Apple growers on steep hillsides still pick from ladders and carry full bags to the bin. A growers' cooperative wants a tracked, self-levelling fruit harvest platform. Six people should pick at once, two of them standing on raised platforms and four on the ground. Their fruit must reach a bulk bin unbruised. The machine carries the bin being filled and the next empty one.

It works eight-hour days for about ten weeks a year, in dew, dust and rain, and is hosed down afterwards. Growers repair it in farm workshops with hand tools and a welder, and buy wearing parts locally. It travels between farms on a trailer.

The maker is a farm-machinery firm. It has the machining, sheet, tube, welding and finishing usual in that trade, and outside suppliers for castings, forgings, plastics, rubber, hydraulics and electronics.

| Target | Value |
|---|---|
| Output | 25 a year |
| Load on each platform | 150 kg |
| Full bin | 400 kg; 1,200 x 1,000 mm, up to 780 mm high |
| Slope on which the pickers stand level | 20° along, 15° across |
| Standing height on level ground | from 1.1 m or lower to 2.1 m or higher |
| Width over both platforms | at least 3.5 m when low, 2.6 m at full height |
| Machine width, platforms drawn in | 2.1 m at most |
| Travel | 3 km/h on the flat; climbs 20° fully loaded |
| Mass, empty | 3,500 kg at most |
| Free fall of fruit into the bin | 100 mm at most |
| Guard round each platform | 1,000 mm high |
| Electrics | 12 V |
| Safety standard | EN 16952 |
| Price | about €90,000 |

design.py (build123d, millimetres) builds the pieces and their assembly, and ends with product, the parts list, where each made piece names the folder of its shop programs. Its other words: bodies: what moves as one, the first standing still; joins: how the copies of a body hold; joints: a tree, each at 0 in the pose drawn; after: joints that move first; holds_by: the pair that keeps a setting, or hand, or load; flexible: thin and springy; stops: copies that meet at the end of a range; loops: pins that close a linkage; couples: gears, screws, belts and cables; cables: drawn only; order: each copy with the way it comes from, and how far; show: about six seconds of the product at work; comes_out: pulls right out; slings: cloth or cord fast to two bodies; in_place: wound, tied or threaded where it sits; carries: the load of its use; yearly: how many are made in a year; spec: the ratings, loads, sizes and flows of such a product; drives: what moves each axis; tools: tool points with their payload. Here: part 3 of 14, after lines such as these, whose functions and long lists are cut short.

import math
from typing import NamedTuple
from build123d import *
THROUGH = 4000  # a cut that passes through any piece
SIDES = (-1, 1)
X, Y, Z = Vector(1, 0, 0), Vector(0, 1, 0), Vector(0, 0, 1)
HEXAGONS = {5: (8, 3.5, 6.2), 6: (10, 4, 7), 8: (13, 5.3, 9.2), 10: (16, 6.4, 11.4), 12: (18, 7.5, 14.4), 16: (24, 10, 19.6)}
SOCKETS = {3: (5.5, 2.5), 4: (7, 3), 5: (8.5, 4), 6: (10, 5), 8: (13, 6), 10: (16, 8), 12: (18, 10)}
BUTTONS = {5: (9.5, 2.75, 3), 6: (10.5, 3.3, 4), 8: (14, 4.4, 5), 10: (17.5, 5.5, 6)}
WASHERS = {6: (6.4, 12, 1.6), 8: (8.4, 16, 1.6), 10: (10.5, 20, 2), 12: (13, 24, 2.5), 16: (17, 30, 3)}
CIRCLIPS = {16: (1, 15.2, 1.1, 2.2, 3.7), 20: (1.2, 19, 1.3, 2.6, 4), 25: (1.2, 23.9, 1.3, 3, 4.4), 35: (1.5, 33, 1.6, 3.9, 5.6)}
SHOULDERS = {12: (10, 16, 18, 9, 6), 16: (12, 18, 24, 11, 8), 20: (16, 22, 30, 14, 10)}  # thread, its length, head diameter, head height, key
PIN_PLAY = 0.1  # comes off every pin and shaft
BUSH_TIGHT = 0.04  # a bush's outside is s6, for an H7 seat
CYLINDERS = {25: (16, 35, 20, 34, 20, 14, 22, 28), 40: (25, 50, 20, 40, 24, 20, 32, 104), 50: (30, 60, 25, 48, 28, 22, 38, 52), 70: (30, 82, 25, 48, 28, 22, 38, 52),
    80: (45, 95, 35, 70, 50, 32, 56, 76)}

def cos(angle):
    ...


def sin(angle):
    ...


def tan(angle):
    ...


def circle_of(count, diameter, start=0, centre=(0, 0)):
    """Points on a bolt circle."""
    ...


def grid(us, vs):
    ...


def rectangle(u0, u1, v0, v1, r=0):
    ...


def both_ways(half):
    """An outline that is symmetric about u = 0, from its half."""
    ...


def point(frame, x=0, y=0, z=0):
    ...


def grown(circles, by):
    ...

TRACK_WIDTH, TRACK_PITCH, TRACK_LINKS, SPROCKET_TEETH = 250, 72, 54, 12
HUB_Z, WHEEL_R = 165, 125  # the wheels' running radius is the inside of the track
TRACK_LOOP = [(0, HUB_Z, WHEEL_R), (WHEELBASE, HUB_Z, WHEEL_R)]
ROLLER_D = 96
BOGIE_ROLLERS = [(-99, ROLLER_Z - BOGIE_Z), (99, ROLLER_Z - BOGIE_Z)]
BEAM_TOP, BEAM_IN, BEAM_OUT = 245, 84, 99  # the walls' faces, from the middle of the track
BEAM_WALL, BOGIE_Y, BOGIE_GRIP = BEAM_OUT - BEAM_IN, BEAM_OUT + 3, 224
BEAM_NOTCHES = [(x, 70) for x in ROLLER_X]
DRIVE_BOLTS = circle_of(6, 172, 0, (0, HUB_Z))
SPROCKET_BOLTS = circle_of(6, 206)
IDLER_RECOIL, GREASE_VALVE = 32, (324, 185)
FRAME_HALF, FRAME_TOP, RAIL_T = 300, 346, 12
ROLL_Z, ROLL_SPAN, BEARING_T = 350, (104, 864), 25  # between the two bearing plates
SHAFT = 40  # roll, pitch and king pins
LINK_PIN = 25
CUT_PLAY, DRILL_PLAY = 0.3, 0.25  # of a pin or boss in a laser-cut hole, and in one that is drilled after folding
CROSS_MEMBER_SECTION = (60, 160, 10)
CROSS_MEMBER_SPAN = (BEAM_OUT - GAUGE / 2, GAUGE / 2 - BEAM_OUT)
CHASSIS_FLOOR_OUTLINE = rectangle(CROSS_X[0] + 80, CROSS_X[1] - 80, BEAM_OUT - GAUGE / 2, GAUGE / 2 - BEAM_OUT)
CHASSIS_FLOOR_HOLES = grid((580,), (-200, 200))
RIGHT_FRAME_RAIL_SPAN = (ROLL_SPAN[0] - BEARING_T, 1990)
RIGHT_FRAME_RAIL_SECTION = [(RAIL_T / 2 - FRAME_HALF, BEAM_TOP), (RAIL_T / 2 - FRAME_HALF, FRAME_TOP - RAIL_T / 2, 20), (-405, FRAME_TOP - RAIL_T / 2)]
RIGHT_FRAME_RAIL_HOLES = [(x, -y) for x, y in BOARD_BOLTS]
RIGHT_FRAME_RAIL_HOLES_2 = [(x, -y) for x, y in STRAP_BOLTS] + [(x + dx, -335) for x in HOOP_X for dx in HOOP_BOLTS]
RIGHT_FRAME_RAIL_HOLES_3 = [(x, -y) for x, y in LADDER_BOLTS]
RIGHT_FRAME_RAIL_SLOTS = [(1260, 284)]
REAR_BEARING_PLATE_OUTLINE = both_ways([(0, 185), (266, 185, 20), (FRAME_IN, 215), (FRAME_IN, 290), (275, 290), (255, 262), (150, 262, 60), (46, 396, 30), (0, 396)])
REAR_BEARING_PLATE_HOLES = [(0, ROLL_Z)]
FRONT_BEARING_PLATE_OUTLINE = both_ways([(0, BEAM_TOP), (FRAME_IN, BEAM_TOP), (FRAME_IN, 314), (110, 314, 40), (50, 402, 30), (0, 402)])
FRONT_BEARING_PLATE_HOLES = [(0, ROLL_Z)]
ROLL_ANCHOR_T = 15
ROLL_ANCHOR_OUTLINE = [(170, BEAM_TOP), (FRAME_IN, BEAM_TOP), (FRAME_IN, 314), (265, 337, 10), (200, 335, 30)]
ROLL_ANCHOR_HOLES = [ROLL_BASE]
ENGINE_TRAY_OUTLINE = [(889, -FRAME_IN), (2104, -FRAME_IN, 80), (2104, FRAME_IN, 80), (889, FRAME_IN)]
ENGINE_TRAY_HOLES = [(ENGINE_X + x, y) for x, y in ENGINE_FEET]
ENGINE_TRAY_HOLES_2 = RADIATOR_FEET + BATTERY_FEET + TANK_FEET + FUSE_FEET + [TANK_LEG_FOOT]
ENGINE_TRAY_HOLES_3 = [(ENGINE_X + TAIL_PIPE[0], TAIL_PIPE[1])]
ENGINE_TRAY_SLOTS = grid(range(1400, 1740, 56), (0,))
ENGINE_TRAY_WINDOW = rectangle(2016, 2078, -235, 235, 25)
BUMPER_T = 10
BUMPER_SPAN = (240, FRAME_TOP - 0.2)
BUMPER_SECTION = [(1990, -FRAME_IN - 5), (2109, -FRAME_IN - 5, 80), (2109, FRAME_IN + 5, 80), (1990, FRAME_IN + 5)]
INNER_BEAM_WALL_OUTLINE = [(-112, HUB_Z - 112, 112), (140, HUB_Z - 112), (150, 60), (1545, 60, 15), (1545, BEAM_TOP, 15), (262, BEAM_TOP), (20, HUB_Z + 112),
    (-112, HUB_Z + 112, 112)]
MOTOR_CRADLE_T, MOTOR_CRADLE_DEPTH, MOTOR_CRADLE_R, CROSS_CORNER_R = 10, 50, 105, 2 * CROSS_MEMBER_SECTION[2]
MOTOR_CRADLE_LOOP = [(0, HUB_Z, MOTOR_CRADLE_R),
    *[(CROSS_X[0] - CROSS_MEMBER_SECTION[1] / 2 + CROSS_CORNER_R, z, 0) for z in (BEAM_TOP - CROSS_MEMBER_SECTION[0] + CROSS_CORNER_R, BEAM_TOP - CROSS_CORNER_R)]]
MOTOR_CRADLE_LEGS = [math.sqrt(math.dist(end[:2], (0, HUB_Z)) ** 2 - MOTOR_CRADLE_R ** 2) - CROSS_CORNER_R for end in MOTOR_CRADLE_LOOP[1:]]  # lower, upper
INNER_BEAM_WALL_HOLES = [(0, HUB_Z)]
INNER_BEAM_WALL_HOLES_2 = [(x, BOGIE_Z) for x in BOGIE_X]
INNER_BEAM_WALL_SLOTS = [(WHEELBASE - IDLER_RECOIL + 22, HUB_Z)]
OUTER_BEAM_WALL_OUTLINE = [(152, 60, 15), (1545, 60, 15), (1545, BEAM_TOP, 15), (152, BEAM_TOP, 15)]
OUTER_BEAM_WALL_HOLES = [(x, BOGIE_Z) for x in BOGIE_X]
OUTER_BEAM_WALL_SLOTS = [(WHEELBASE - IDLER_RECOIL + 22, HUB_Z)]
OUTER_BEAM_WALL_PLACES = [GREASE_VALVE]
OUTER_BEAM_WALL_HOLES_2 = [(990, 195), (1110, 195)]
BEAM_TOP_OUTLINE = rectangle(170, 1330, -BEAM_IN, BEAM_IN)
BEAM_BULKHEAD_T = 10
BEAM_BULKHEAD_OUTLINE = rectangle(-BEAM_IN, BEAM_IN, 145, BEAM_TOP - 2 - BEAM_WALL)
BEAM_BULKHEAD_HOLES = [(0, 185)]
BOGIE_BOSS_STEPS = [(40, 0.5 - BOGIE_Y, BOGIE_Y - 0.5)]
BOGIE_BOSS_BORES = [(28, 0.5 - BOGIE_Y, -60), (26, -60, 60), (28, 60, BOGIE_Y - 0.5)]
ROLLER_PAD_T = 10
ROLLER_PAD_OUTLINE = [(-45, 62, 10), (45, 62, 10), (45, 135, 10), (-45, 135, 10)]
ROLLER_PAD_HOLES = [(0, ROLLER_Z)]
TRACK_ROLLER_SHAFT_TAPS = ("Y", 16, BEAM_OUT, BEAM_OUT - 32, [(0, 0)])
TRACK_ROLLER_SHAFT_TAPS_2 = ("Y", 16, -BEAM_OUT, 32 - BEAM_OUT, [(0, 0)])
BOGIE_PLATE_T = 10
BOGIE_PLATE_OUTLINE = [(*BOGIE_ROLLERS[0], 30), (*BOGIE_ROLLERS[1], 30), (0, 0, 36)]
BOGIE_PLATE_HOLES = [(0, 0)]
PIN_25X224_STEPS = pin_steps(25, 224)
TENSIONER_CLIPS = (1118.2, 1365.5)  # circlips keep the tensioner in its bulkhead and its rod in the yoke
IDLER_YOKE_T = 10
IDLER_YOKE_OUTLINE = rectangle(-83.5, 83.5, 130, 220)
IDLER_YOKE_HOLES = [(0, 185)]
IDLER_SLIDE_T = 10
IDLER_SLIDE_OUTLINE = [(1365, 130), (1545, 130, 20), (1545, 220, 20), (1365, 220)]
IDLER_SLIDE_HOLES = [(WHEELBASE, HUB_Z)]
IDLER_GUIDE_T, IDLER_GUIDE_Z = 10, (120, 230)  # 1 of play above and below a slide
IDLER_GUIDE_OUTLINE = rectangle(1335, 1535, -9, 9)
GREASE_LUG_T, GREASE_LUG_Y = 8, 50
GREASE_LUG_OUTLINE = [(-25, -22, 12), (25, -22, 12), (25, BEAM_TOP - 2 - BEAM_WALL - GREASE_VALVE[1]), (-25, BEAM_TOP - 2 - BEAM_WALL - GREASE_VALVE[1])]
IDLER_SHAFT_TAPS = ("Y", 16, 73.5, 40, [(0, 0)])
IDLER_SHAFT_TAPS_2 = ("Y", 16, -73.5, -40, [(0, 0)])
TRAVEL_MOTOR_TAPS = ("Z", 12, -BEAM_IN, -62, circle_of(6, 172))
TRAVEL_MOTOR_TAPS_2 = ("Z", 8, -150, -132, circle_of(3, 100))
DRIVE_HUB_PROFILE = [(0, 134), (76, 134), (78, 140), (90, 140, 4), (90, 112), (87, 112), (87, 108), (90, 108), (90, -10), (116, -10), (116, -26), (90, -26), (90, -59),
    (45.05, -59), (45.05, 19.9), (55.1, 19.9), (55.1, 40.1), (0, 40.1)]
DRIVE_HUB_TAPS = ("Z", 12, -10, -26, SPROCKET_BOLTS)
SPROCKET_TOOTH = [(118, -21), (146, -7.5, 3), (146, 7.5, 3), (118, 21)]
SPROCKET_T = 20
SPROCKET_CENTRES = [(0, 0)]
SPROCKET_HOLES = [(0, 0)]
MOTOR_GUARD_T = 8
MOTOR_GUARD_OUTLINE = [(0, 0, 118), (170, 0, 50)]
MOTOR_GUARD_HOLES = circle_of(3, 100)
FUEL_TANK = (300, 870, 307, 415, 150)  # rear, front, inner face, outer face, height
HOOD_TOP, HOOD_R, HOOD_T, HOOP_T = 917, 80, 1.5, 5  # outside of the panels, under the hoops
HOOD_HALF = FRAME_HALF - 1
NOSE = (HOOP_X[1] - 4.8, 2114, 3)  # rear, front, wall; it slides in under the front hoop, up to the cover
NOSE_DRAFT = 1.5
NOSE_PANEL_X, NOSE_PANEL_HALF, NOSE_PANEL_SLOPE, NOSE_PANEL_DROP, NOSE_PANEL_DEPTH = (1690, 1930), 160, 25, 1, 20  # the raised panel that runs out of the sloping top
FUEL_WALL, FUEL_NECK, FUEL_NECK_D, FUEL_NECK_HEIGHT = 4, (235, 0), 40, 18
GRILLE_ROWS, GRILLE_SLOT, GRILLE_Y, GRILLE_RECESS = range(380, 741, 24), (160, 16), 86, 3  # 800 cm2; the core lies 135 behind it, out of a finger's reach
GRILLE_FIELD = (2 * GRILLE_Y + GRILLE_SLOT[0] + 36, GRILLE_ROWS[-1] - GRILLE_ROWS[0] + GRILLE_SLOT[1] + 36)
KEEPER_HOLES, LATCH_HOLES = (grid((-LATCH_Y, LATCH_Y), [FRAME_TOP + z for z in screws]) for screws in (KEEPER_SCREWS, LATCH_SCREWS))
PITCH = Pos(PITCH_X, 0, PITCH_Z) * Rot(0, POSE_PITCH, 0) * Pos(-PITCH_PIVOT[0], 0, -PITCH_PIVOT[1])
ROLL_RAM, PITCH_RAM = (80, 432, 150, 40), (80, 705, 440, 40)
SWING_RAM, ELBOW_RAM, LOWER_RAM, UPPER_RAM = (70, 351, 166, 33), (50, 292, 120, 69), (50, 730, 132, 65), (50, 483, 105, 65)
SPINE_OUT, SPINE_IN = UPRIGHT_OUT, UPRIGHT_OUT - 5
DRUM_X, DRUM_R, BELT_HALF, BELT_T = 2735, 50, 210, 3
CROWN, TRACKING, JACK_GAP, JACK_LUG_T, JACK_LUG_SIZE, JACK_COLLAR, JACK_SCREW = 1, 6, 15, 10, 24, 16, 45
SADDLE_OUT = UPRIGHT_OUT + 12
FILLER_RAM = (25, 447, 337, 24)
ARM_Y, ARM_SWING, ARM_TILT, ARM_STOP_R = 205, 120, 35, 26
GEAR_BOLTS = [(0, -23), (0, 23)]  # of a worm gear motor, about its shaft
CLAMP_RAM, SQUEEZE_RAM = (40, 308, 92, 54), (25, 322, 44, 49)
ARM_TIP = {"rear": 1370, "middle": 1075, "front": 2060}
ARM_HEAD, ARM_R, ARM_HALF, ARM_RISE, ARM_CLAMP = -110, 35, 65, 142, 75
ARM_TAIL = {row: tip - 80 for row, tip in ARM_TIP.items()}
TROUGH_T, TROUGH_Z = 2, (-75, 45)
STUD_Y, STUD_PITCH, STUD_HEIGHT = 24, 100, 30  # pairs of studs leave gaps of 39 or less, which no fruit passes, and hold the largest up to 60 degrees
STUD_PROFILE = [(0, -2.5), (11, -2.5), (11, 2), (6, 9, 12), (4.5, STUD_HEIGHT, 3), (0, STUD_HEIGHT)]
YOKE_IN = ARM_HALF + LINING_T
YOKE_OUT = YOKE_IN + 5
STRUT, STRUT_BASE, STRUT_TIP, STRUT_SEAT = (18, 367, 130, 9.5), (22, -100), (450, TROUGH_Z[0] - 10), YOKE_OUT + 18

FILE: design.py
STRUT_BAR_SECTION = (20, 20)
STRUT_BAR_SPAN = (-STRUT_SEAT, STRUT_SEAT)
FRICTION_DISC_T = 3
FRICTION_DISC_CENTRES = [(0, 0)]
FRICTION_DISC_HOLES = [(0, 0)]
FRICTION_DISC_HOLES_2 = [(-ARM_STOP_R * cos(ARM_SWING / 2), -ARM_STOP_R * sin(ARM_SWING / 2))]
ARM_YOKE_OUTLINE = rectangle(-42, 36, -YOKE_IN, YOKE_IN)
ARM_YOKE_HOLES = [(0, 0)]
YOKE_CHEEK_T = YOKE_OUT - YOKE_IN
YOKE_CHEEK_OUTLINE = [(-42, 1), (36, 1), (36, 28, 10), (100, 84, 25), (100, ARM_RISE + 65, 50), (-42, ARM_RISE + 65, 40)]
YOKE_CHEEK_HOLES = [(0, ARM_RISE)]
REAR_ARM_BED_OUTLINE = rectangle(ARM_HEAD + 45, ARM_TAIL["rear"] - 50, TROUGH_T - ARM_HALF, ARM_HALF - TROUGH_T)
MIDDLE_ARM_BED_OUTLINE = rectangle(ARM_HEAD + 45, ARM_TAIL["middle"] - 50, TROUGH_T - ARM_HALF, ARM_HALF - TROUGH_T)
FRONT_ARM_BED_OUTLINE = rectangle(ARM_HEAD + 45, ARM_TAIL["front"] - 50, TROUGH_T - ARM_HALF, ARM_HALF - TROUGH_T)
ARM_END_OUTLINE = rectangle(-ARM_HALF, ARM_HALF, *TROUGH_Z, 6)
ARM_END_HOLES = [(-40, 20), (40, 20)]
ARM_SPACER_SECTION = 22
ARM_SPACER_SPAN = (TROUGH_T - ARM_HALF, ARM_HALF - TROUGH_T)
CLAMP_SLEEVE_SECTION = (25, 3)
CLAMP_SLEEVE_SPAN = (TROUGH_T - ARM_HALF, ARM_HALF - TROUGH_T)
ARM_PAD_T = 6
ARM_PAD_CENTRES = [(0, 0)]
ARM_PAD_HOLES = [(0, 0)]
ARM_HANDLE_TUBE = (12, 0, 20)
ARM_HANDLE_PATH = [(-95, 0, 0), (-95, 44, 0), (95, 44, 0), (95, 0, 0)]
ARM_ROLLER_STEPS = [(2 * ARM_R, -60, 60)]
ARM_ROLLER_BORES = [(12, -60, 60)]
TAIL_SHAFT_TAPS = ("Y", 8, ARM_HALF - TROUGH_T, ARM_HALF - 22, [(0, 0)])
TAIL_SHAFT_TAPS_2 = ("Y", 8, TROUGH_T - ARM_HALF, 22 - ARM_HALF, [(0, 0)])
ARM_LINING_OUTLINE = [(0, 0, 30), (ARM_CLAMP, 0, 24)]
ARM_LINING_HOLES = [(0, 0)]
ARM_LINING_PLACES = [(ARM_CLAMP, 0)]
CARRIAGE_BOLT_PROFILE = [(0, 0), (15, 0), (15, 1), (8, 7, 20), (0, 7)]
CLAMPING_LEVER_TAPS = ("Z", 12, 0, 18, [(0, 0)])

# Control box; its frame has z out of the lid
BOX_AT, BOX_SIZE = (-500, -412, 1300), (400, 190, 84)
BOX = PITCH * Pos(*BOX_AT) * Rot(90, 0, 0)
BOX_FEET, LID_SCREWS = grid((-150, 65), (-55, 55)), grid((-186, 186), (-81, 81))
BOX_SWITCHES = grid(range(-120, 176, 56), (58,)) + grid(range(-130, 71, 48), (-45,))
BOX_STOP, BOX_GLANDS = (150, -52), (30, 70, 110, 150)
BOARD_SIZE, BOARD_HOLES, BOARD_Z = (204, 90), grid((-96, 0, 96), (-39, 39)), 12
BOARD_X, BOARD_COLUMNS = -45, (-79, -62, -45, -28, -11, 11, 28, 45, 62, 80)  # nine motors, then the supply
TERMINAL_Y, HEADER_Y, STOP_HEADER = -38, -1, (-25, 26)
BOX_BRACKET_T = 4
BOX_BRACKET_SPAN = (1210, 1385)
BOX_BRACKET_SECTION = [(-352, -SPINE_OUT - 2), (-400, -SPINE_OUT - 2), (-400, BOX_AT[1] + 2), (-685, BOX_AT[1] + 2)]
BOX_BRACKET_CUT = (-300, 0)
BOX_BRACKET_CUT_2 = (-500, -350)
BOX_BRACKET_NOTCH = rectangle(-SADDLE_OUT - 16, -SPINE_IN, BOX_BRACKET_SPAN[0] - 5, 1294, 4)
BOX_BRACKET_HOLES = [(p.X, p.Z) for p in (point(PITCH.inverse() * BOX, x, y) for x, y in BOX_FEET)]
CONTROL_BOX_SPAN = (0, BOX_SIZE[2])
CONTROL_BOX_OUTLINE = rectangle(-BOX_SIZE[0] / 2, BOX_SIZE[0] / 2, -BOX_SIZE[1] / 2, BOX_SIZE[1] / 2, 14)
CONTROL_BOX_CUT = (4, BOX_SIZE[2])
CONTROL_BOX_OUTLINE_2 = rectangle(3 - BOX_SIZE[0] / 2, BOX_SIZE[0] / 2 - 3, 3 - BOX_SIZE[1] / 2, BOX_SIZE[1] / 2 - 3, 11)
CONTROL_BOX_TAPS = ("Z", 6, 0, 14, BOX_FEET)
CONTROL_BOX_TAPS_2 = ("Z", 5, BOX_SIZE[2], BOX_SIZE[2] - 16, LID_SCREWS)
CONTROL_BOX_TAPS_3 = ("Z", 3, BOARD_Z, BOARD_Z - 8, [(x + BOARD_X, y) for x, y in BOARD_HOLES])
DRIVER_BOARD_SPAN = (0, 1.6)
BOX_LID_SPAN = (0, 4)
BOX_LID_OUTLINE = rectangle(-BOX_SIZE[0] / 2, BOX_SIZE[0] / 2, -BOX_SIZE[1] / 2, BOX_SIZE[1] / 2, 14)
STOP_BUTTON_PROFILE = [(0, 14), (20, 14, 2), (20, 26, 8), (0, 28)]

# The cylinders whose stroke the controller reads, and how far their sensor's head lies from the port at their base
SENSED_RAMS, SENSOR_X = (ROLL_RAM, PITCH_RAM, SWING_RAM, ELBOW_RAM, LOWER_RAM, UPPER_RAM, CLAMP_RAM, FILLER_RAM), 40


# ---- Sketches


def closed(corners):
    """A face from (start, middle, end) arcs and (point,) corners, joined by straight lines."""
    edges = []
    for here, after in zip(corners, corners[1:] + corners[:1]):
        if len(here) == 3:
            edges.append(Edge.make_three_point_arc(*here))
        if (here[-1] - after[0]).length > 1e-5:
            edges.append(Edge.make_line(here[-1], after[0]))
    face = Face(Wire(edges))
    return face if face.normal_at().Z > 0 else -face


def rounded(before, here, after, radius):
    """The arc that rounds a corner."""
    a, b = (before - here).normalized(), (after - here).normalized()
    half = a.get_angle(b) / 2
    return here + a * radius / tan(half), here + (a + b).normalized() * radius * (1 / sin(half) - 1), here + b * radius / tan(half)


def outline(points):
    """A polygon through (u, v); a third number rounds that corner."""
    at = [Vector(*p[:2]) for p in points]
    return closed([rounded(at[k - 1], at[k], at[(k + 1) % len(at)], p[2]) if len(p) > 2 and p[2] else (at[k],) for k, p in enumerate(points)])


def wraps(circles):
    """For a line drawn taut anticlockwise round (u, v, r): the headings at which it meets and leaves each. A negative r is passed on its other side."""
    headings = []
    for a, b in zip(circles, circles[1:] + circles[:1]):
        du, dv = b[0] - a[0], b[1] - a[1]
        headings.append(math.degrees(math.atan2(dv, du) - math.asin((b[2] - a[2]) / math.hypot(du, dv))))
    return [(h0, h0 + (h1 - h0) % 360 if c[2] > 0 else h0 - (h0 - h1) % 360) for c, h0, h1 in zip(circles, headings[-1:] + headings, headings)]


def on_wheel(circle, heading):
    return Vector(circle[0] + circle[2] * sin(heading), circle[1] - circle[2] * cos(heading))


def lobes(circles):
    """The outline taut round circles (u, v, r), anticlockwise; r = 0 is a corner."""
    return closed([tuple(on_wheel(c, h) for h in (a, (a + b) / 2, b)) if c[2] else (Vector(*c[:2]),) for c, (a, b) in zip(circles, wraps(circles))])


def along_belt(circles, count, shift=0.5):
    """Evenly spaced places round a belt, each with its v pointing outward."""
    turns, runs = wraps(circles), []
    for k, (c, (a, b)) in enumerate(zip(circles, turns)):
        after = (k + 1) % len(circles)
        runs.append((math.radians(b - a) * c[2], c, a, b))
        runs.append(((on_wheel(circles[after], turns[after][0]) - on_wheel(c, b)).length, c, b, b))
    places = []
    for n in range(count):
        left = (n + shift) * sum(run[0] for run in runs) / count
        for length, c, a, b in runs:
            if left <= length:
                heading = a + (b - a) * left / length
                places.append(Location(on_wheel(c, heading) + Vector(cos(a), sin(a)) * (left if a == b else 0), heading + 180))
                break
            left -= length
    return places


def strip(middle, t):
    """The section of a folded sheet along its middle line; a third number is an inside radius other than the usual."""
    at, sides = [Vector(*p[:2]) for p in middle], ([], [])
    for k, p in enumerate(middle):
        a = (at[max(k, 1)] - at[max(k, 1) - 1]).normalized()
        b = (at[k + 1] - at[k]).normalized() if k + 1 < len(at) else a
        out, turn = Z.cross(a + b) * (t / 2 / (1 + a.dot(b))), a.cross(b).Z
        radius = p[2] if len(p) > 2 else t if t < 5 else 1.5 * t
        for side, sign in zip(sides, (1, -1)):
            corner = at[k] + out * sign
            side.append((corner.X, corner.Y, 0 if abs(turn) < 1e-6 else radius + t * (turn * sign < 0)))
    return outline(sides[0] + sides[1][::-1])


def box_section(w, h, wall):
    """Hollow section to EN 10219."""
    inside = outline(rectangle(wall - w / 2, w / 2 - wall, wall - h / 2, h / 2 - wall, wall))
    return Face(outline(rectangle(-w / 2, w / 2, -h / 2, h / 2, 2 * wall)).outer_wire(), [inside.outer_wire()])


def turned(steps, bores, edge=0.8):
    """Half the section of a turned piece from (diameter, from, to) steps and bores, with its ends and mouths chamfered."""
    low, high = steps[0][1], steps[-1][2]
    outer = [(d / 2, z) for d, a, b in steps for z in (a, b)]
    outer = [(outer[0][0] - edge, low), (outer[0][0], low + edge), *outer[1:-1], (outer[-1][0], high - edge), (outer[-1][0] - edge, high)]
    inner = [(d / 2, z) for d, a, b in bores for z in (a, b)]
    inner = [(inner[0][0] + edge, low), (inner[0][0], low + edge), *inner[1:]] if inner and inner[0][1] == low else [(0, low)] + [(0, p[1]) for p in inner[:1]] + inner
    inner = [*inner[:-1], (inner[-1][0], high - edge), (inner[-1][0] + edge, high)] if inner[-1][1] == high else inner + [(0, inner[-1][1])] * bool(bores) + [(0, high)]
    return outline(outer + inner[::-1])


# ---- Features of the part that is being built


def block(x0, x1, y0, y1, z0, z1, r=0, mode=Mode.ADD):
    solid = Solid.make_box(x1 - x0, y1 - y0, z1 - z0, Plane((x0, y0, z0)))
    add(solid.fillet(r, solid.edges()) if r else solid, mode=mode)


def spot(axis, along, u, v):
    return {"X": (along, u, v), "Y": (u, along, v), "Z": (u, v, along)}[axis]


def rod(axis, d, a, b, places=((0, 0),), mode=Mode.ADD):
    """Cylinders from a to b along an axis."""
    add([Solid.make_cylinder(d / 2, abs(b - a), Plane(spot(axis, min(a, b), u, v), z_dir=spot(axis, 1, 0, 0))) for u, v in places], mode=mode)


def mitre_ends(axis, span, mitres):
    """Saws a length along z at these angles; its ends lie 100 inside the span."""
    for end, angle, sign in zip(span, mitres, (1, -1)):
        split(bisect_by=Plane((0, 0, end + 100 * sign), z_dir=Vector(-sin(angle), 0, cos(angle)) * sign), keep=Keep.TOP)


def bent_tube(corners, d, wall, radius):
    at = [Vector(*p) for p in corners]
    arcs = [rounded(a, b, c, radius) for a, b, c in zip(at, at[1:], at[2:])]
    ends = [at[0], *(p for arc in arcs for p in (arc[0], arc[2])), at[-1]]
    path = Wire([Edge.make_line(a, b) for a, b in zip(ends[::2], ends[1::2])] + [Edge.make_three_point_arc(*arc) for arc in arcs])
    start = Plane(at[0], z_dir=at[1] - at[0])
    sweep(Face(Wire.make_circle(d / 2, start), [Wire.make_circle(d / 2 - wall, start)] if wall else []), path)


def hexagon(across, z0, z1, mode=Mode.ADD):
    extrude(Pos(0, 0, z0) * outline(circle_of(6, across / cos(30))), amount=z1 - z0, mode=mode)


def arc_slot(centre, radius, half_angle, width):
    """A curved slot for a pin that swings so far each way from the u axis."""
    at = lambda r, a: Vector(centre[0] + r * cos(a), centre[1] + r * sin(a))
    far, near, past = radius + width / 2, radius - width / 2, lambda t: Vector(-sin(half_angle), t * cos(half_angle)) * width / 2
    return closed([(at(far, -half_angle), at(far, 0), at(far, half_angle)), (at(far, half_angle), at(radius, half_angle) + past(1), at(near, half_angle)),
                   (at(near, half_angle), at(near, 0), at(near, -half_angle)), (at(near, -half_angle), at(radius, -half_angle) + past(-1), at(far, -half_angle))])


def trough(row):
    """The folded trough of a picking arm; the slots at its tip tension the belt."""
    y, bottom = ARM_HALF - TROUGH_T / 2, TROUGH_Z[0] + TROUGH_T / 2
    with BuildPart() as part:
        with BuildSketch(Plane.YZ.offset(ARM_HEAD - 40)):
            add(strip([(-y, TROUGH_Z[1]), (-y, bottom, 4), (y, bottom, 4), (y, TROUGH_Z[1])], TROUGH_T))
        extrude(amount=ARM_TIP[row] - ARM_HEAD + 40)
        with BuildSketch(Plane.XZ):
            with Locations((ARM_HEAD, 0)):
                Circle(8)
                with Locations(*GEAR_BOLTS):
                    Circle(3.5)
            Circle((12 + CUT_PLAY) / 2)
            with Locations((ARM_CLAMP, 0)):
                Rectangle(12.4, 12.4)  # for the square neck of a carriage bolt DIN 603 M12
            with Locations((ARM_TAIL[row] - 25, 0)):
                SlotOverall(80, 8.5)
            add(outline([(-80, -90), (-80, -68), (ARM_HEAD - 45, -22), (ARM_HEAD - 45, -90)]))  # clears the bridge when the arm is raised
        extrude(amount=THROUGH, both=True, mode=Mode.SUBTRACT)
    return part.part


def arm_belt(row):
    """A flat belt with pairs of soft, bell-shaped studs."""
    loop = [(ARM_HEAD, 0, ARM_R), (ARM_TAIL[row], 0, ARM_R)]
    stud = Solid.revolve(outline(STUD_PROFILE), 360, Axis.Y)
    pairs = round(2 * (ARM_TAIL[row] - ARM_HEAD + math.pi * ARM_R) / STUD_PITCH)
    with BuildPart() as part:
        extrude(Plane.XZ * lobes(grown(loop, BELT_T)), amount=55, both=True)
        extrude(Plane.XZ * lobes(loop), amount=55, both=True, mode=Mode.SUBTRACT)
        add([Plane.XZ.location * at * Pos(0, 0, t * STUD_Y) * stud for at in along_belt(grown(loop, BELT_T), pairs) for t in SIDES])
    return part.part


def arm_edging(row):
    y, end = ARM_HALF - TROUGH_T - 2.5, ARM_TIP[row] - 3
    with BuildPart() as part:
        with BuildSketch(Plane.XY.offset(ARM_R + 1)):
            add(strip([(-65, -y), (end, -y, 30), (end, y, 30), (-65, y)], 5))
        extrude(amount=52)
    return part.part


def brush(diameter, half, core_half, bore):
    """A cylinder brush along y: rows of tufts on a core, with a set screw in each collar."""
    rows = [(r * cos(a + da), r * sin(a + da)) for a in range(0, 360, 10) for r, da in ((0.3 * diameter, 0), (diameter / 2, 1.5), (diameter / 2, 8.5))]
    with BuildPart() as part:
        extrude(Plane.XZ * outline(rows), amount=half, both=True)
        rod("Y", bore + 24, -core_half, core_half)
        rod("Y", bore, -core_half, core_half, mode=Mode.SUBTRACT)
        rod("Z", 8, 0, bore / 2 + 12, [(0, t * (core_half - 5.5)) for t in SIDES], Mode.SUBTRACT)
    return part.part


def crowned(radius, half):
    """Half the section of a roller along y, whose outer quarters taper."""
    return outline([(0, -half), (radius - CROWN, -half), (radius, -half / 2), (radius, half / 2), (radius - CROWN, half), (0, half)])


def nose_body(inset, trim=0):
    """The hood's nose as a solid, so far inside its skin, and so much longer at its rear and foot."""
    rear, front, top = NOSE[0] - trim, NOSE[1] - inset, HOOD_TOP - inset
    half = lambda x: HOOD_HALF - inset - (x - NOSE[0]) * tan(NOSE_DRAFT)
    crown = lambda x: top - (x - NOSE[0]) * tan(NOSE_DRAFT)
    level, flank = lambda x: crown(x) - NOSE_PANEL_DROP, NOSE_PANEL_DEPTH / tan(NOSE_PANEL_SLOPE)
    start, brow, edge = NOSE_PANEL_X[0], NOSE_PANEL_X[1] - inset * tan(NOSE_PANEL_SLOPE / 2), NOSE_PANEL_HALF - inset * tan(NOSE_PANEL_SLOPE / 2)
    sole = level(brow) - NOSE_PANEL_DEPTH
    with BuildPart() as panel:
        with BuildSketch(Plane.XZ):
            add(outline([(start, sole), (brow + flank, sole), (brow, level(brow), 40 - inset), (start, level(start))]))
        extrude(amount=HOOD_HALF, both=True)
        with BuildSketch(Plane.YZ):
            add(outline(both_ways([(edge + flank, sole), (edge - flank, sole + 2 * NOSE_PANEL_DEPTH)])))
        extrude(amount=THROUGH, mode=Mode.INTERSECT)
    with BuildPart() as nose:
        with BuildSketch(Plane.XZ):
            add(outline([(rear, FRAME_TOP - 2 * trim), (front, FRAME_TOP - trim), (front, top - 36 + inset / 12, 120 - inset), (1700, crown(1700),
                900 - inset), (rear, crown(rear))]))
        extrude(amount=2 * HOOD_HALF, both=True)
        with BuildSketch(Plane.XY):
            add(outline([(x, t * half(x)) for x, t in ((rear - 9, -1), (front + 9, -1), (front + 9, 1), (rear - 9, 1))]))
        extrude(amount=THROUGH, mode=Mode.INTERSECT)
        fillet([e for e in nose.edges() if abs(e.center().Y) > 200 and e.center().Z > FRAME_TOP + 1 and e.center().X > rear + 1], HOOD_R - inset)
        add(panel.part)
        with BuildSketch(Plane.YZ.offset(front + 1)):  # the sunken field of the grille
            with Locations((0, (GRILLE_ROWS[0] + GRILLE_ROWS[-1]) / 2)):
                Rectangle(*[size + 2 * inset * tan(7.5) for size in GRILLE_FIELD])
        extrude(amount=-1 - GRILLE_RECESS, taper=75, mode=Mode.SUBTRACT)
    return nose.part


def fuel_tank_body(inset):
    """A saddle tank as a solid, so far inside its skin, with its neck, and four grooves along each side."""
    length, half, height = (FUEL_TANK[1] - FUEL_TANK[0]) / 2, (FUEL_TANK[3] - FUEL_TANK[2]) / 2, FUEL_TANK[4]
    reach, radius = length - 25 + inset, 10 + inset
    groove = Solid.revolve(outline([(-reach, 0), (reach, 0), (reach, radius, radius - 0.5), (-reach, radius, radius - 0.5)]), 360, Axis.X)
    with BuildPart() as tank:
        block(inset - length, length - inset, inset - half, half - inset, inset, height - inset, 12 - inset)
        add([Pos(0, t * (half + 7), z) * Rot(90 - 90 * t, 0, 0) * groove for t in SIDES for z in (30, 60, 90, 120)], mode=Mode.SUBTRACT)
        rod("Z", FUEL_NECK_D - 2 * inset, height - 20, height + FUEL_NECK_HEIGHT - inset, [FUEL_NECK])
        fillet([e for e in tank.edges(Select.LAST).filter_by(GeomType.CIRCLE) if abs(e.center().Z - height + inset) < 0.1], 1 + inset)
    return tank.part


# ---- Standard parts


def hexagon_bolt(d, length):
    with BuildPart() as part:
        hexagon(HEXAGONS[d][0], 0, HEXAGONS[d][1])
        rod("Z", d, -length, 0)
    return part.part


def cap_screw(d, length):
    with BuildPart() as part:
        rod("Z", SOCKETS[d][0], 0, d)
        rod("Z", d, -length, 0)
        hexagon(SOCKETS[d][1], d / 2, d, Mode.SUBTRACT)
    return part.part

def button_screw(d, length):
    across, high, key = BUTTONS[d]
    with BuildPart() as part:
        Cone(across / 2, key * 0.7, high, align=(Align.CENTER, Align.CENTER, Align.MIN))
        rod("Z", d, -length, 0)
        hexagon(key, high * 0.4, high, Mode.SUBTRACT)
    return part.part


def tapping_screw(d, length):
    with BuildPart() as part:
        rod("Z", 1.9 * d, 0, 0.8 * d)
        rod("Z", d, -length, 0)
        block(-d / 2, d / 2, -0.5, 0.5, d / 3, d, mode=Mode.SUBTRACT)
        block(-0.5, 0.5, -d / 2, d / 2, d / 3, d, mode=Mode.SUBTRACT)
    return part.part


def set_screw(d, length):
    with BuildPart() as part:
        rod("Z", d, -length, 0)
        hexagon(d / 2, -d / 2, 0, Mode.SUBTRACT)
    return part.part


def shoulder_screw(d, length):
    thread, thread_length, across, high, key = SHOULDERS[d]
    with BuildPart() as part:
        rod("Z", across, 0, high)
        rod("Z", d - PIN_PLAY / 2, -length, 0)
        rod("Z", thread, -length - thread_length, -length)
        hexagon(key, high / 2, high, Mode.SUBTRACT)
    return part.part


def lock_nut(d):
    across, _, high = HEXAGONS[d]
    with BuildPart() as part:
        hexagon(across, 0, 0.74 * high)
        rod("Z", 0.92 * across, 0, high)
        rod("Z", d, 0, high, mode=Mode.SUBTRACT)
    return part.part


def panel_nut(d):
    with BuildPart() as part:
        hexagon(round(1.15 * d + 2), 0, 3 if d < 16 else 6)
        rod("Z", d, 0, 6, mode=Mode.SUBTRACT)
    return part.part


def thin_nut(d):
    with BuildPart() as part:
        hexagon(HEXAGONS[d][0], 0, d / 2)
        rod("Z", d, 0, d / 2, mode=Mode.SUBTRACT)
    return part.part


def dowel_pin(d, length):
    with BuildPart() as part:
        rod("Z", d + 0.015, 0, length)  # m6
        chamfer(part.edges().filter_by(GeomType.CIRCLE), 0.3)
    return part.part


def bush(bore, outside, length, tight=BUSH_TIGHT):
    with BuildPart() as part:
        rod("Z", outside + tight, 0, length)
        rod("Z", bore, 0, length, mode=Mode.SUBTRACT)
    return part.part


def washer(d):
    return bush(*WASHERS[d], 0)


def flanged_bush(bore, outside, length):
    """The flange, 3 thick, lies on z = 0; the shank points to -z."""
    with BuildPart() as part:
        rod("Z", outside + 10, 0, 3)
        rod("Z", outside + BUSH_TIGHT, -length, 0)
        rod("Z", bore, -length, 3, mode=Mode.SUBTRACT)
    return part.part


def circlip(d):
    thick, groove, _, width, lug = CIRCLIPS[d]
    with BuildPart() as part:
        with BuildSketch():
            with Locations((0, 0.2 * width)):
                Circle(groove / 2 + 0.8 * width)
            with Locations((0, -groove / 2)):
                Rectangle(d / 2, 1.8 * lug)
            Circle(groove / 2, mode=Mode.SUBTRACT)
            with Locations((0, -groove / 2)):
                Rectangle(d / 6, 3 * lug, mode=Mode.SUBTRACT)
        extrude(amount=thick)
    return part.part


def ports(size):
    """Where the two oil ports of a cylinder lie along its barrel."""
    _, _, _, _, neck, base, piston, _ = CYLINDERS[size[0]]
    return neck + base / 2 + 4, neck + base + piston + size[2]


def cylinder_barrel(bore, closed_length, stroke, eye_width):
    """Welded double-acting cylinder, drawn closed: the base pin lies along y, the rod points to +x, the ports face +z."""
    rod_d, tube, pin, eye, neck, base, piston, gland = CYLINDERS[bore]
    room = neck + base + piston + stroke
    with BuildPart() as part:
        rod("X", tube, neck, room + gland)
        chamfer(part.edges().filter_by(GeomType.CIRCLE), 2)
        rod("Y", eye, -eye_width / 2, eye_width / 2)
        block(0, neck, -min(eye_width, pin) / 2, min(eye_width, pin) / 2, -0.35 * eye, 0.35 * eye)
        rod("Z", 0.4 * tube, 0, tube / 2 + 6, [(x, 0) for x in ports((bore, closed_length, stroke))])
        rod("X", 8, *ports((bore, closed_length, stroke)), [(0, tube / 2 + 1.5)])  # pipe from the valve at the base to the rod's end
        if (bore, closed_length, stroke, eye_width) in SENSED_RAMS:  # the stroke sensor's head, with its M12 sockets
            socket = ports((bore, closed_length, stroke))[0] + SENSOR_X
            block(socket - 14, socket + 14, -9, 9, 0, tube / 2 + 6, 2)
        rod("X", bore, neck + base, room, mode=Mode.SUBTRACT)
        rod("X", rod_d + PIN_PLAY, room, room + gland, mode=Mode.SUBTRACT)
        rod("Y", pin + PIN_PLAY, -eye_width / 2, eye_width / 2, mode=Mode.SUBTRACT)
    return part.part


def cylinder_rod(bore, closed_length, stroke, eye_width):
    rod_d, _, pin, eye, neck, base, piston, _ = CYLINDERS[bore]
    with BuildPart() as part:
        rod("X", bore - PIN_PLAY, neck + base, neck + base + piston)
        rod("X", rod_d, neck + base, closed_length - neck)
        block(closed_length - neck, closed_length, -min(eye_width, pin) / 2, min(eye_width, pin) / 2, -0.35 * eye, 0.35 * eye)
        rod("Y", eye, -eye_width / 2, eye_width / 2, [(closed_length, 0)])
        rod("Y", pin + PIN_PLAY, -eye_width / 2, eye_width / 2, [(closed_length, 0)], Mode.SUBTRACT)
    return part.part


# ---- Pieces


def make_cross_member():
    """Carries the track beams."""
    with BuildPart() as part:
        with BuildSketch(Plane.ZX.offset(CROSS_MEMBER_SPAN[0])):
            add(box_section(*CROSS_MEMBER_SECTION))
        extrude(amount=CROSS_MEMBER_SPAN[1] - CROSS_MEMBER_SPAN[0])
    return part.part


def make_chassis_floor():
    """Ties the cross members and the track beams into one stiff frame."""
    with BuildPart() as part:
        with BuildSketch(Plane.XY):
            add(outline(CHASSIS_FLOOR_OUTLINE))
            with Locations(*CHASSIS_FLOOR_HOLES):  # drains
                Circle(30 / 2, mode=Mode.SUBTRACT)
        extrude(amount=BEARING_T / 2, both=True)
    return part.part


def make_right_frame_rail():
    """Folded side member; the running board, hood and ladder sit on its flange."""
    with BuildPart() as part:
        with BuildSketch(Plane.YZ.offset(RIGHT_FRAME_RAIL_SPAN[0])):
            add(strip(RIGHT_FRAME_RAIL_SECTION, RAIL_T))
        extrude(amount=RIGHT_FRAME_RAIL_SPAN[1] - RIGHT_FRAME_RAIL_SPAN[0])
        with BuildSketch(Plane.XY):
            with Locations(*RIGHT_FRAME_RAIL_HOLES):
                Circle(10 / 2)
            with Locations(*RIGHT_FRAME_RAIL_HOLES_2):
                Circle(8 / 2)
            with Locations(*RIGHT_FRAME_RAIL_HOLES_3):
                Circle(11 / 2)
        extrude(amount=THROUGH, both=True, mode=Mode.SUBTRACT)
        with BuildSketch(Plane.XZ):
            with Locations(*RIGHT_FRAME_RAIL_SLOTS):  # hoses to the travel motor
                SlotOverall(110, 26)
        extrude(amount=THROUGH, both=True, mode=Mode.SUBTRACT)
    return part.part


def make_left_frame_rail():
    return mirror(make_right_frame_rail(), Plane.XZ)


def make_rear_bearing_plate():
    """Holds the rear end of the roll shaft."""
    with BuildPart() as part:
        with BuildSketch(Plane.YZ):
            add(outline(REAR_BEARING_PLATE_OUTLINE))
            with Locations(*REAR_BEARING_PLATE_HOLES):
                Circle((SHAFT + CUT_PLAY) / 2, mode=Mode.SUBTRACT)
        extrude(amount=BEARING_T / 2, both=True)
    return part.part


def make_front_bearing_plate():
    """Holds the front end of the roll shaft, and closes the engine bay."""
    with BuildPart() as part:
        with BuildSketch(Plane.YZ):
            add(outline(FRONT_BEARING_PLATE_OUTLINE))
            with Locations(*FRONT_BEARING_PLATE_HOLES):
                Circle((SHAFT + CUT_PLAY) / 2, mode=Mode.SUBTRACT)
        extrude(amount=BEARING_T / 2, both=True)
        rod("Z", 10, ROLL_Z, ROLL_Z + 2 * SHAFT, mode=Mode.SUBTRACT)
    return part.part


def make_roll_anchor():
    """Lug of the roll cylinder."""
    with BuildPart() as part:
        with BuildSketch(Plane.YZ):
            add(outline(ROLL_ANCHOR_OUTLINE))
            with Locations(*ROLL_ANCHOR_HOLES):
                Circle((35 + CUT_PLAY) / 2, mode=Mode.SUBTRACT)
        extrude(amount=ROLL_ANCHOR_T / 2, both=True)
    return part.part


def make_engine_tray():
    """Floor of the engine bay."""
    with BuildPart() as part:
        with BuildSketch(Plane.XY):
            add(outline(ENGINE_TRAY_OUTLINE))
            with Locations(*ENGINE_TRAY_HOLES):
                Circle(12 / 2, mode=Mode.SUBTRACT)
            with Locations(*ENGINE_TRAY_HOLES_2):
                Circle(8 / 2, mode=Mode.SUBTRACT)
            with Locations(*ENGINE_TRAY_HOLES_3):
                Circle(60 / 2, mode=Mode.SUBTRACT)
            with Locations(*ENGINE_TRAY_SLOTS):  # cooling air in, out of reach of the fan
                SlotOverall(260, 30, 90, mode=Mode.SUBTRACT)
            add(outline(ENGINE_TRAY_WINDOW), mode=Mode.SUBTRACT)  # cooling air out
        extrude(amount=BEARING_T / 2, both=True)
    return part.part


def make_bumper():
    """Rolled band round the foot of the hood's nose."""
    with BuildPart() as part:
        with BuildSketch(Plane.XY.offset(BUMPER_SPAN[0])):
            add(strip(BUMPER_SECTION, BUMPER_T))
        extrude(amount=BUMPER_SPAN[1] - BUMPER_SPAN[0])
        rod("X", 5, NOSE[1] - BUMPER_T, NOSE[1], LATCH_HOLES, Mode.SUBTRACT)
    return part.part


def make_inner_beam_wall():
    """Inner wall of a track beam; its rear lobe carries the drive hub."""
    with BuildPart() as part:
        with BuildSketch(Plane.XZ):
            add(outline(INNER_BEAM_WALL_OUTLINE))
            with Locations(*INNER_BEAM_WALL_HOLES):
                Circle(141 / 2, mode=Mode.SUBTRACT)
            with Locations(*DRIVE_BOLTS):
                Circle(13.5 / 2, mode=Mode.SUBTRACT)
            with Locations(*BEAM_NOTCHES):
                SlotOverall(90, 46, 90, mode=Mode.SUBTRACT)
            with Locations(*INNER_BEAM_WALL_HOLES_2):
                Circle((40 + CUT_PLAY) / 2, mode=Mode.SUBTRACT)
            with Locations(*INNER_BEAM_WALL_SLOTS):
                SlotOverall(66, 22, mode=Mode.SUBTRACT)
        extrude(amount=BEAM_WALL / 2, both=True)
    return part.part


def make_motor_cradle():
    """Boxes the lobe that carries a final drive."""
    meets, leaves = wraps(MOTOR_CRADLE_LOOP)[0]
    lower, upper = MOTOR_CRADLE_LEGS
    outer, inner = ([on_wheel((0, HUB_Z, MOTOR_CRADLE_R + t * MOTOR_CRADLE_T / 2), h) for h in (meets, (meets + leaves) / 2, leaves)] for t in (1, -1))
    top_leg, bottom_leg = Vector(cos(meets), sin(meets)) * -upper, Vector(cos(leaves), sin(leaves)) * lower
    with BuildPart() as part:
        with BuildSketch(Plane.XZ):
            add(closed([(outer[0] + top_leg,), tuple(outer), (outer[2] + bottom_leg,), (inner[2] + bottom_leg,), tuple(inner[::-1]), (inner[0] + top_leg,)]))
        extrude(amount=MOTOR_CRADLE_DEPTH / 2, both=True)
    return part.part


def make_outer_beam_wall():
    """Outer wall of a track beam, with the window for the track tensioner's grease valve."""
    with BuildPart() as part:
        with BuildSketch(Plane.XZ):
            add(outline(OUTER_BEAM_WALL_OUTLINE))
            with Locations(*BEAM_NOTCHES):
                SlotOverall(90, 46, 90, mode=Mode.SUBTRACT)
            with Locations(*OUTER_BEAM_WALL_HOLES):
                Circle((40 + CUT_PLAY) / 2, mode=Mode.SUBTRACT)
            with Locations(*OUTER_BEAM_WALL_SLOTS):
                SlotOverall(66, 22, mode=Mode.SUBTRACT)
            with Locations(*OUTER_BEAM_WALL_PLACES):
                Rectangle(36, 44, mode=Mode.SUBTRACT)
            with Locations(*OUTER_BEAM_WALL_HOLES_2):
                Circle(12 / 2, mode=Mode.SUBTRACT)
        extrude(amount=BEAM_WALL / 2, both=True)
    return part.part


def make_beam_top():
    with BuildPart() as part:
        with BuildSketch(Plane.XY):
            add(outline(BEAM_TOP_OUTLINE))
        extrude(amount=BEAM_WALL / 2, both=True)
    return part.part


def make_beam_bulkhead():
    """Ties the beam's walls together, and takes the tensioner's thrust."""
    with BuildPart() as part:
        with BuildSketch(Plane.YZ):
            add(outline(BEAM_BULKHEAD_OUTLINE))
            with Locations(*BEAM_BULKHEAD_HOLES):
                Circle(25 / 2, mode=Mode.SUBTRACT)
        extrude(amount=BEAM_BULKHEAD_T / 2, both=True)
    return part.part


def make_idler_guide():
    """Takes the idler's load from its slide."""
    with BuildPart() as part:
        with BuildSketch(Plane.XZ):
            add(outline(IDLER_GUIDE_OUTLINE))
        extrude(amount=IDLER_GUIDE_T / 2, both=True)
    return part.part


def make_grease_lug():
    """Holds the tensioner's grease valve behind the window in the outer wall."""
    with BuildPart() as part:
        with BuildSketch(Plane.XZ):
            add(outline(GREASE_LUG_OUTLINE))
            with Locations((0, 0)):
                Circle(12 / 2, mode=Mode.SUBTRACT)
        extrude(amount=GREASE_LUG_T / 2, both=True)
    return part.part


def make_grease_valve():
    """Fills and lets off the tensioner, through a line inside the beam."""
    with BuildPart() as part:
        hexagon(19, 0, 14)
        rod("Z", 7, 14, 26)
        rod("Z", 12, -20, 0)
    return part.part


def make_bogie_boss():
    """Pivot of a rocking pair of rollers."""
    with BuildPart() as part:
        with BuildSketch(Plane.XZ):
            add(turned(BOGIE_BOSS_STEPS, BOGIE_BOSS_BORES))
        revolve(axis=Axis.Z)
    return part.part


def make_bush_25x28x40():
    return bush(LINK_PIN, 28, 40)


def make_roller_pad():
    """Holds one end of a single roller."""
    with BuildPart() as part:
        with BuildSketch(Plane.XZ):
            add(outline(ROLLER_PAD_OUTLINE))
            with Locations(*ROLLER_PAD_HOLES):
                Circle(17.5 / 2, mode=Mode.SUBTRACT)
        extrude(amount=ROLLER_PAD_T / 2, both=True)
    return part.part


def make_track_roller_shaft():
    with BuildPart() as part:
        rod("Y", 30, -BEAM_OUT, BEAM_OUT)
        rod("Y", 40, -10, 10)
        rod(*TRACK_ROLLER_SHAFT_TAPS, mode=Mode.SUBTRACT)
        rod(*TRACK_ROLLER_SHAFT_TAPS_2, mode=Mode.SUBTRACT)
    return part.part


def make_track_roller():
    with BuildPart() as part:
        rod("Y", 52, -82, 82)
        rod("Y", ROLLER_D, 58, 82)
        rod("Y", ROLLER_D, -82, -58)
        rod("Y", 30.1, -82, 82, mode=Mode.SUBTRACT)
        rod("Y", 40.2, -10.1, 10.1, mode=Mode.SUBTRACT)
    return part.part


def make_bolt_m16x30():
    return hexagon_bolt(16, 30)


def make_bogie_plate():
    """Rocker of a pair of rollers."""
    with BuildPart() as part:
        with BuildSketch(Plane.XZ):
            add(lobes(BOGIE_PLATE_OUTLINE))
            with Locations(*BOGIE_ROLLERS):
                Circle(17.5 / 2, mode=Mode.SUBTRACT)
            with Locations(*BOGIE_PLATE_HOLES):
                Circle((LINK_PIN + CUT_PLAY) / 2, mode=Mode.SUBTRACT)
        extrude(amount=BOGIE_PLATE_T / 2, both=True)
    return part.part


def make_washer_m16():
    return washer(16)


def make_bolt_m16x35():
    return hexagon_bolt(16, 35)


def make_pin_25x224():
    """Headed pin with a circlip groove, 25 across, for a grip of 224."""
    with BuildPart() as part:
        with BuildSketch(Plane.XZ):
            add(turned(PIN_25X224_STEPS, []))
        revolve(axis=Axis.Z)
    return part.part


def make_circlip_25():
    return circlip(25)


def make_track_tensioner():
    """Recoil spring and grease cylinder; the grease enters by the spigot in the bulkhead."""
    with BuildPart() as part:
        rod("X", 24.6, 1115, TENSIONER_CLIPS[0])
        rod("X", CIRCLIPS[25][1], 1115, 1130)
        rod("X", 24.6, TENSIONER_CLIPS[0] + CIRCLIPS[25][2], 1130)
        rod("X", 50, 1130, 1315)
        for x in range(1130, 1300, 22):
            rod("X", 80, x, x + 12)
        rod("X", 40, 1240 - IDLER_RECOIL, 1295, mode=Mode.SUBTRACT)
        rod("X", 35.1, 1295, 1315, mode=Mode.SUBTRACT)
    return part.part


def make_track_tensioner_rod():
    with BuildPart() as part:
        rod("X", 39.9, 1240, 1280)
        rod("X", 35, 1280, 1355)
        rod("X", 24.6, 1355, TENSIONER_CLIPS[1])
        rod("X", CIRCLIPS[25][1], 1355, 1370)
        rod("X", 24.6, TENSIONER_CLIPS[1] + CIRCLIPS[25][2], 1370)
    return part.part


def make_idler_yoke():
    """Takes the tensioner's thrust."""
    with BuildPart() as part:
        with BuildSketch(Plane.YZ):
            add(outline(IDLER_YOKE_OUTLINE))
            with Locations(*IDLER_YOKE_HOLES):
                Circle(25 / 2, mode=Mode.SUBTRACT)
        extrude(amount=IDLER_YOKE_T / 2, both=True)
    return part.part


def make_idler_slide():
    """Slides between two guides on a beam's wall. A shoulder screw, whose head stands clear of the wall, carries the idler's shaft in it."""
    with BuildPart() as part:
        with BuildSketch(Plane.XZ):
            add(outline(IDLER_SLIDE_OUTLINE))
            with Locations(*IDLER_SLIDE_HOLES):
                Circle((20 + CUT_PLAY) / 2, mode=Mode.SUBTRACT)
        extrude(amount=IDLER_SLIDE_T / 2, both=True)
    return part.part


def make_idler_shaft():
    with BuildPart() as part:
        rod("Y", 36, -73.5, 73.5)
        rod("Y", 46, -10, 10)
        rod(*IDLER_SHAFT_TAPS, mode=Mode.SUBTRACT)
        rod(*IDLER_SHAFT_TAPS_2, mode=Mode.SUBTRACT)
    return part.part


def make_idler():
    with BuildPart() as part:
        rod("Y", 2 * WHEEL_R, -30, 30)
        rod("Y", 210, 10, 30, mode=Mode.SUBTRACT)
        rod("Y", 210, -30, -10, mode=Mode.SUBTRACT)
        rod("Y", 40, -10, 10, circle_of(6, 150), mode=Mode.SUBTRACT)
        rod("Y", 76, -65, 65)
        rod("Y", 36.1, -65, 65, mode=Mode.SUBTRACT)
        rod("Y", 46.2, -10.1, 10.1, mode=Mode.SUBTRACT)
    return part.part


def make_bolt_m16x50():
    return hexagon_bolt(16, 50)


def make_travel_motor():
    """Fixed part; its axis is z, outward."""
    with BuildPart() as part:
        rod("Z", 200, -BEAM_IN, -60)
        rod("Z", 140, -150, -BEAM_IN)
        rod("Z", 90, -60, 40)
        rod("Z", 110, 20, 40)
        rod(*TRAVEL_MOTOR_TAPS, mode=Mode.SUBTRACT)
        rod(*TRAVEL_MOTOR_TAPS_2, mode=Mode.SUBTRACT)
    return part.part


def make_drive_hub():
    """Turning part, with the sprocket's flange and the gear cover."""
    with BuildPart() as part:
        with BuildSketch(Plane.XZ):
            add(outline(DRIVE_HUB_PROFILE))
        revolve(axis=Axis.Z)
        rod("Z", 18, 134, 139, [(0, 0), (55, 0)])  # oil plugs
        rod(*DRIVE_HUB_TAPS, mode=Mode.SUBTRACT)
    return part.part


def make_bolt_m12x30():
    return hexagon_bolt(12, 30)


def make_sprocket():
    """Twelve teeth for the track's steel cores."""
    with BuildPart() as part:
        with BuildSketch(Plane.XY):
            with Locations(*SPROCKET_CENTRES):
                Circle((2 * WHEEL_R) / 2)
            with PolarLocations(0, SPROCKET_TEETH):
                add(outline(SPROCKET_TOOTH))
            with Locations(*SPROCKET_HOLES):
                Circle((180 + CUT_PLAY) / 2, mode=Mode.SUBTRACT)
            with Locations(*SPROCKET_BOLTS):
                Circle(13 / 2, mode=Mode.SUBTRACT)
        extrude(amount=SPROCKET_T / 2, both=True)
    return part.part


def make_cap_screw_m12x35():
    return cap_screw(12, 35)


def make_motor_guard():
    """Pear-shaped shield over the travel motor's hoses."""
    with BuildPart() as part:
        with BuildSketch(Plane.XY):
            add(lobes(MOTOR_GUARD_OUTLINE))
            with Locations(*MOTOR_GUARD_HOLES):
                Circle(9 / 2, mode=Mode.SUBTRACT)
        extrude(amount=MOTOR_GUARD_T / 2, both=True)
    return part.part


def make_bolt_m8x20():
    return hexagon_bolt(8, 20)


def make_rubber_track():
    """Carcass with a window at each pitch, staggered lugs outside and two rows of guides inside."""
    with BuildPart() as part:
        links = along_belt(grown(TRACK_LOOP, 12.5), TRACK_LINKS, 0)
        between = along_belt(grown(TRACK_LOOP, 12.5), TRACK_LINKS)
        extrude(Plane.XZ * lobes(grown(TRACK_LOOP, 24)), amount=TRACK_WIDTH / 2, both=True)
        extrude(Plane.XZ * lobes(TRACK_LOOP), amount=TRACK_WIDTH / 2, both=True, mode=Mode.SUBTRACT)
        lug, guide, window = outline([(-22, 8), (22, 8), (14, 27.5), (-14, 27.5)]), outline([(-16, -10), (-7, -31), (7, -31),
            (16, -10)]), outline(rectangle(-23, 23, -20, 20))
        upright = Plane.XZ.location
        add([Solid.extrude(upright * at * Pos(0, 0, t * (16 + 24 * ((k + (t > 0)) % 2))) * lug, -t * Y * 85) for k, at in enumerate(between) for t in SIDES])
        add([Solid.extrude(upright * at * Pos(0, 0, t * 35) * guide, -t * Y * 20) for at in between for t in SIDES])
        add([Solid.extrude(upright * at * Pos(0, 0, 13) * window, Y * 26) for at in links], mode=Mode.SUBTRACT)
    return part.part
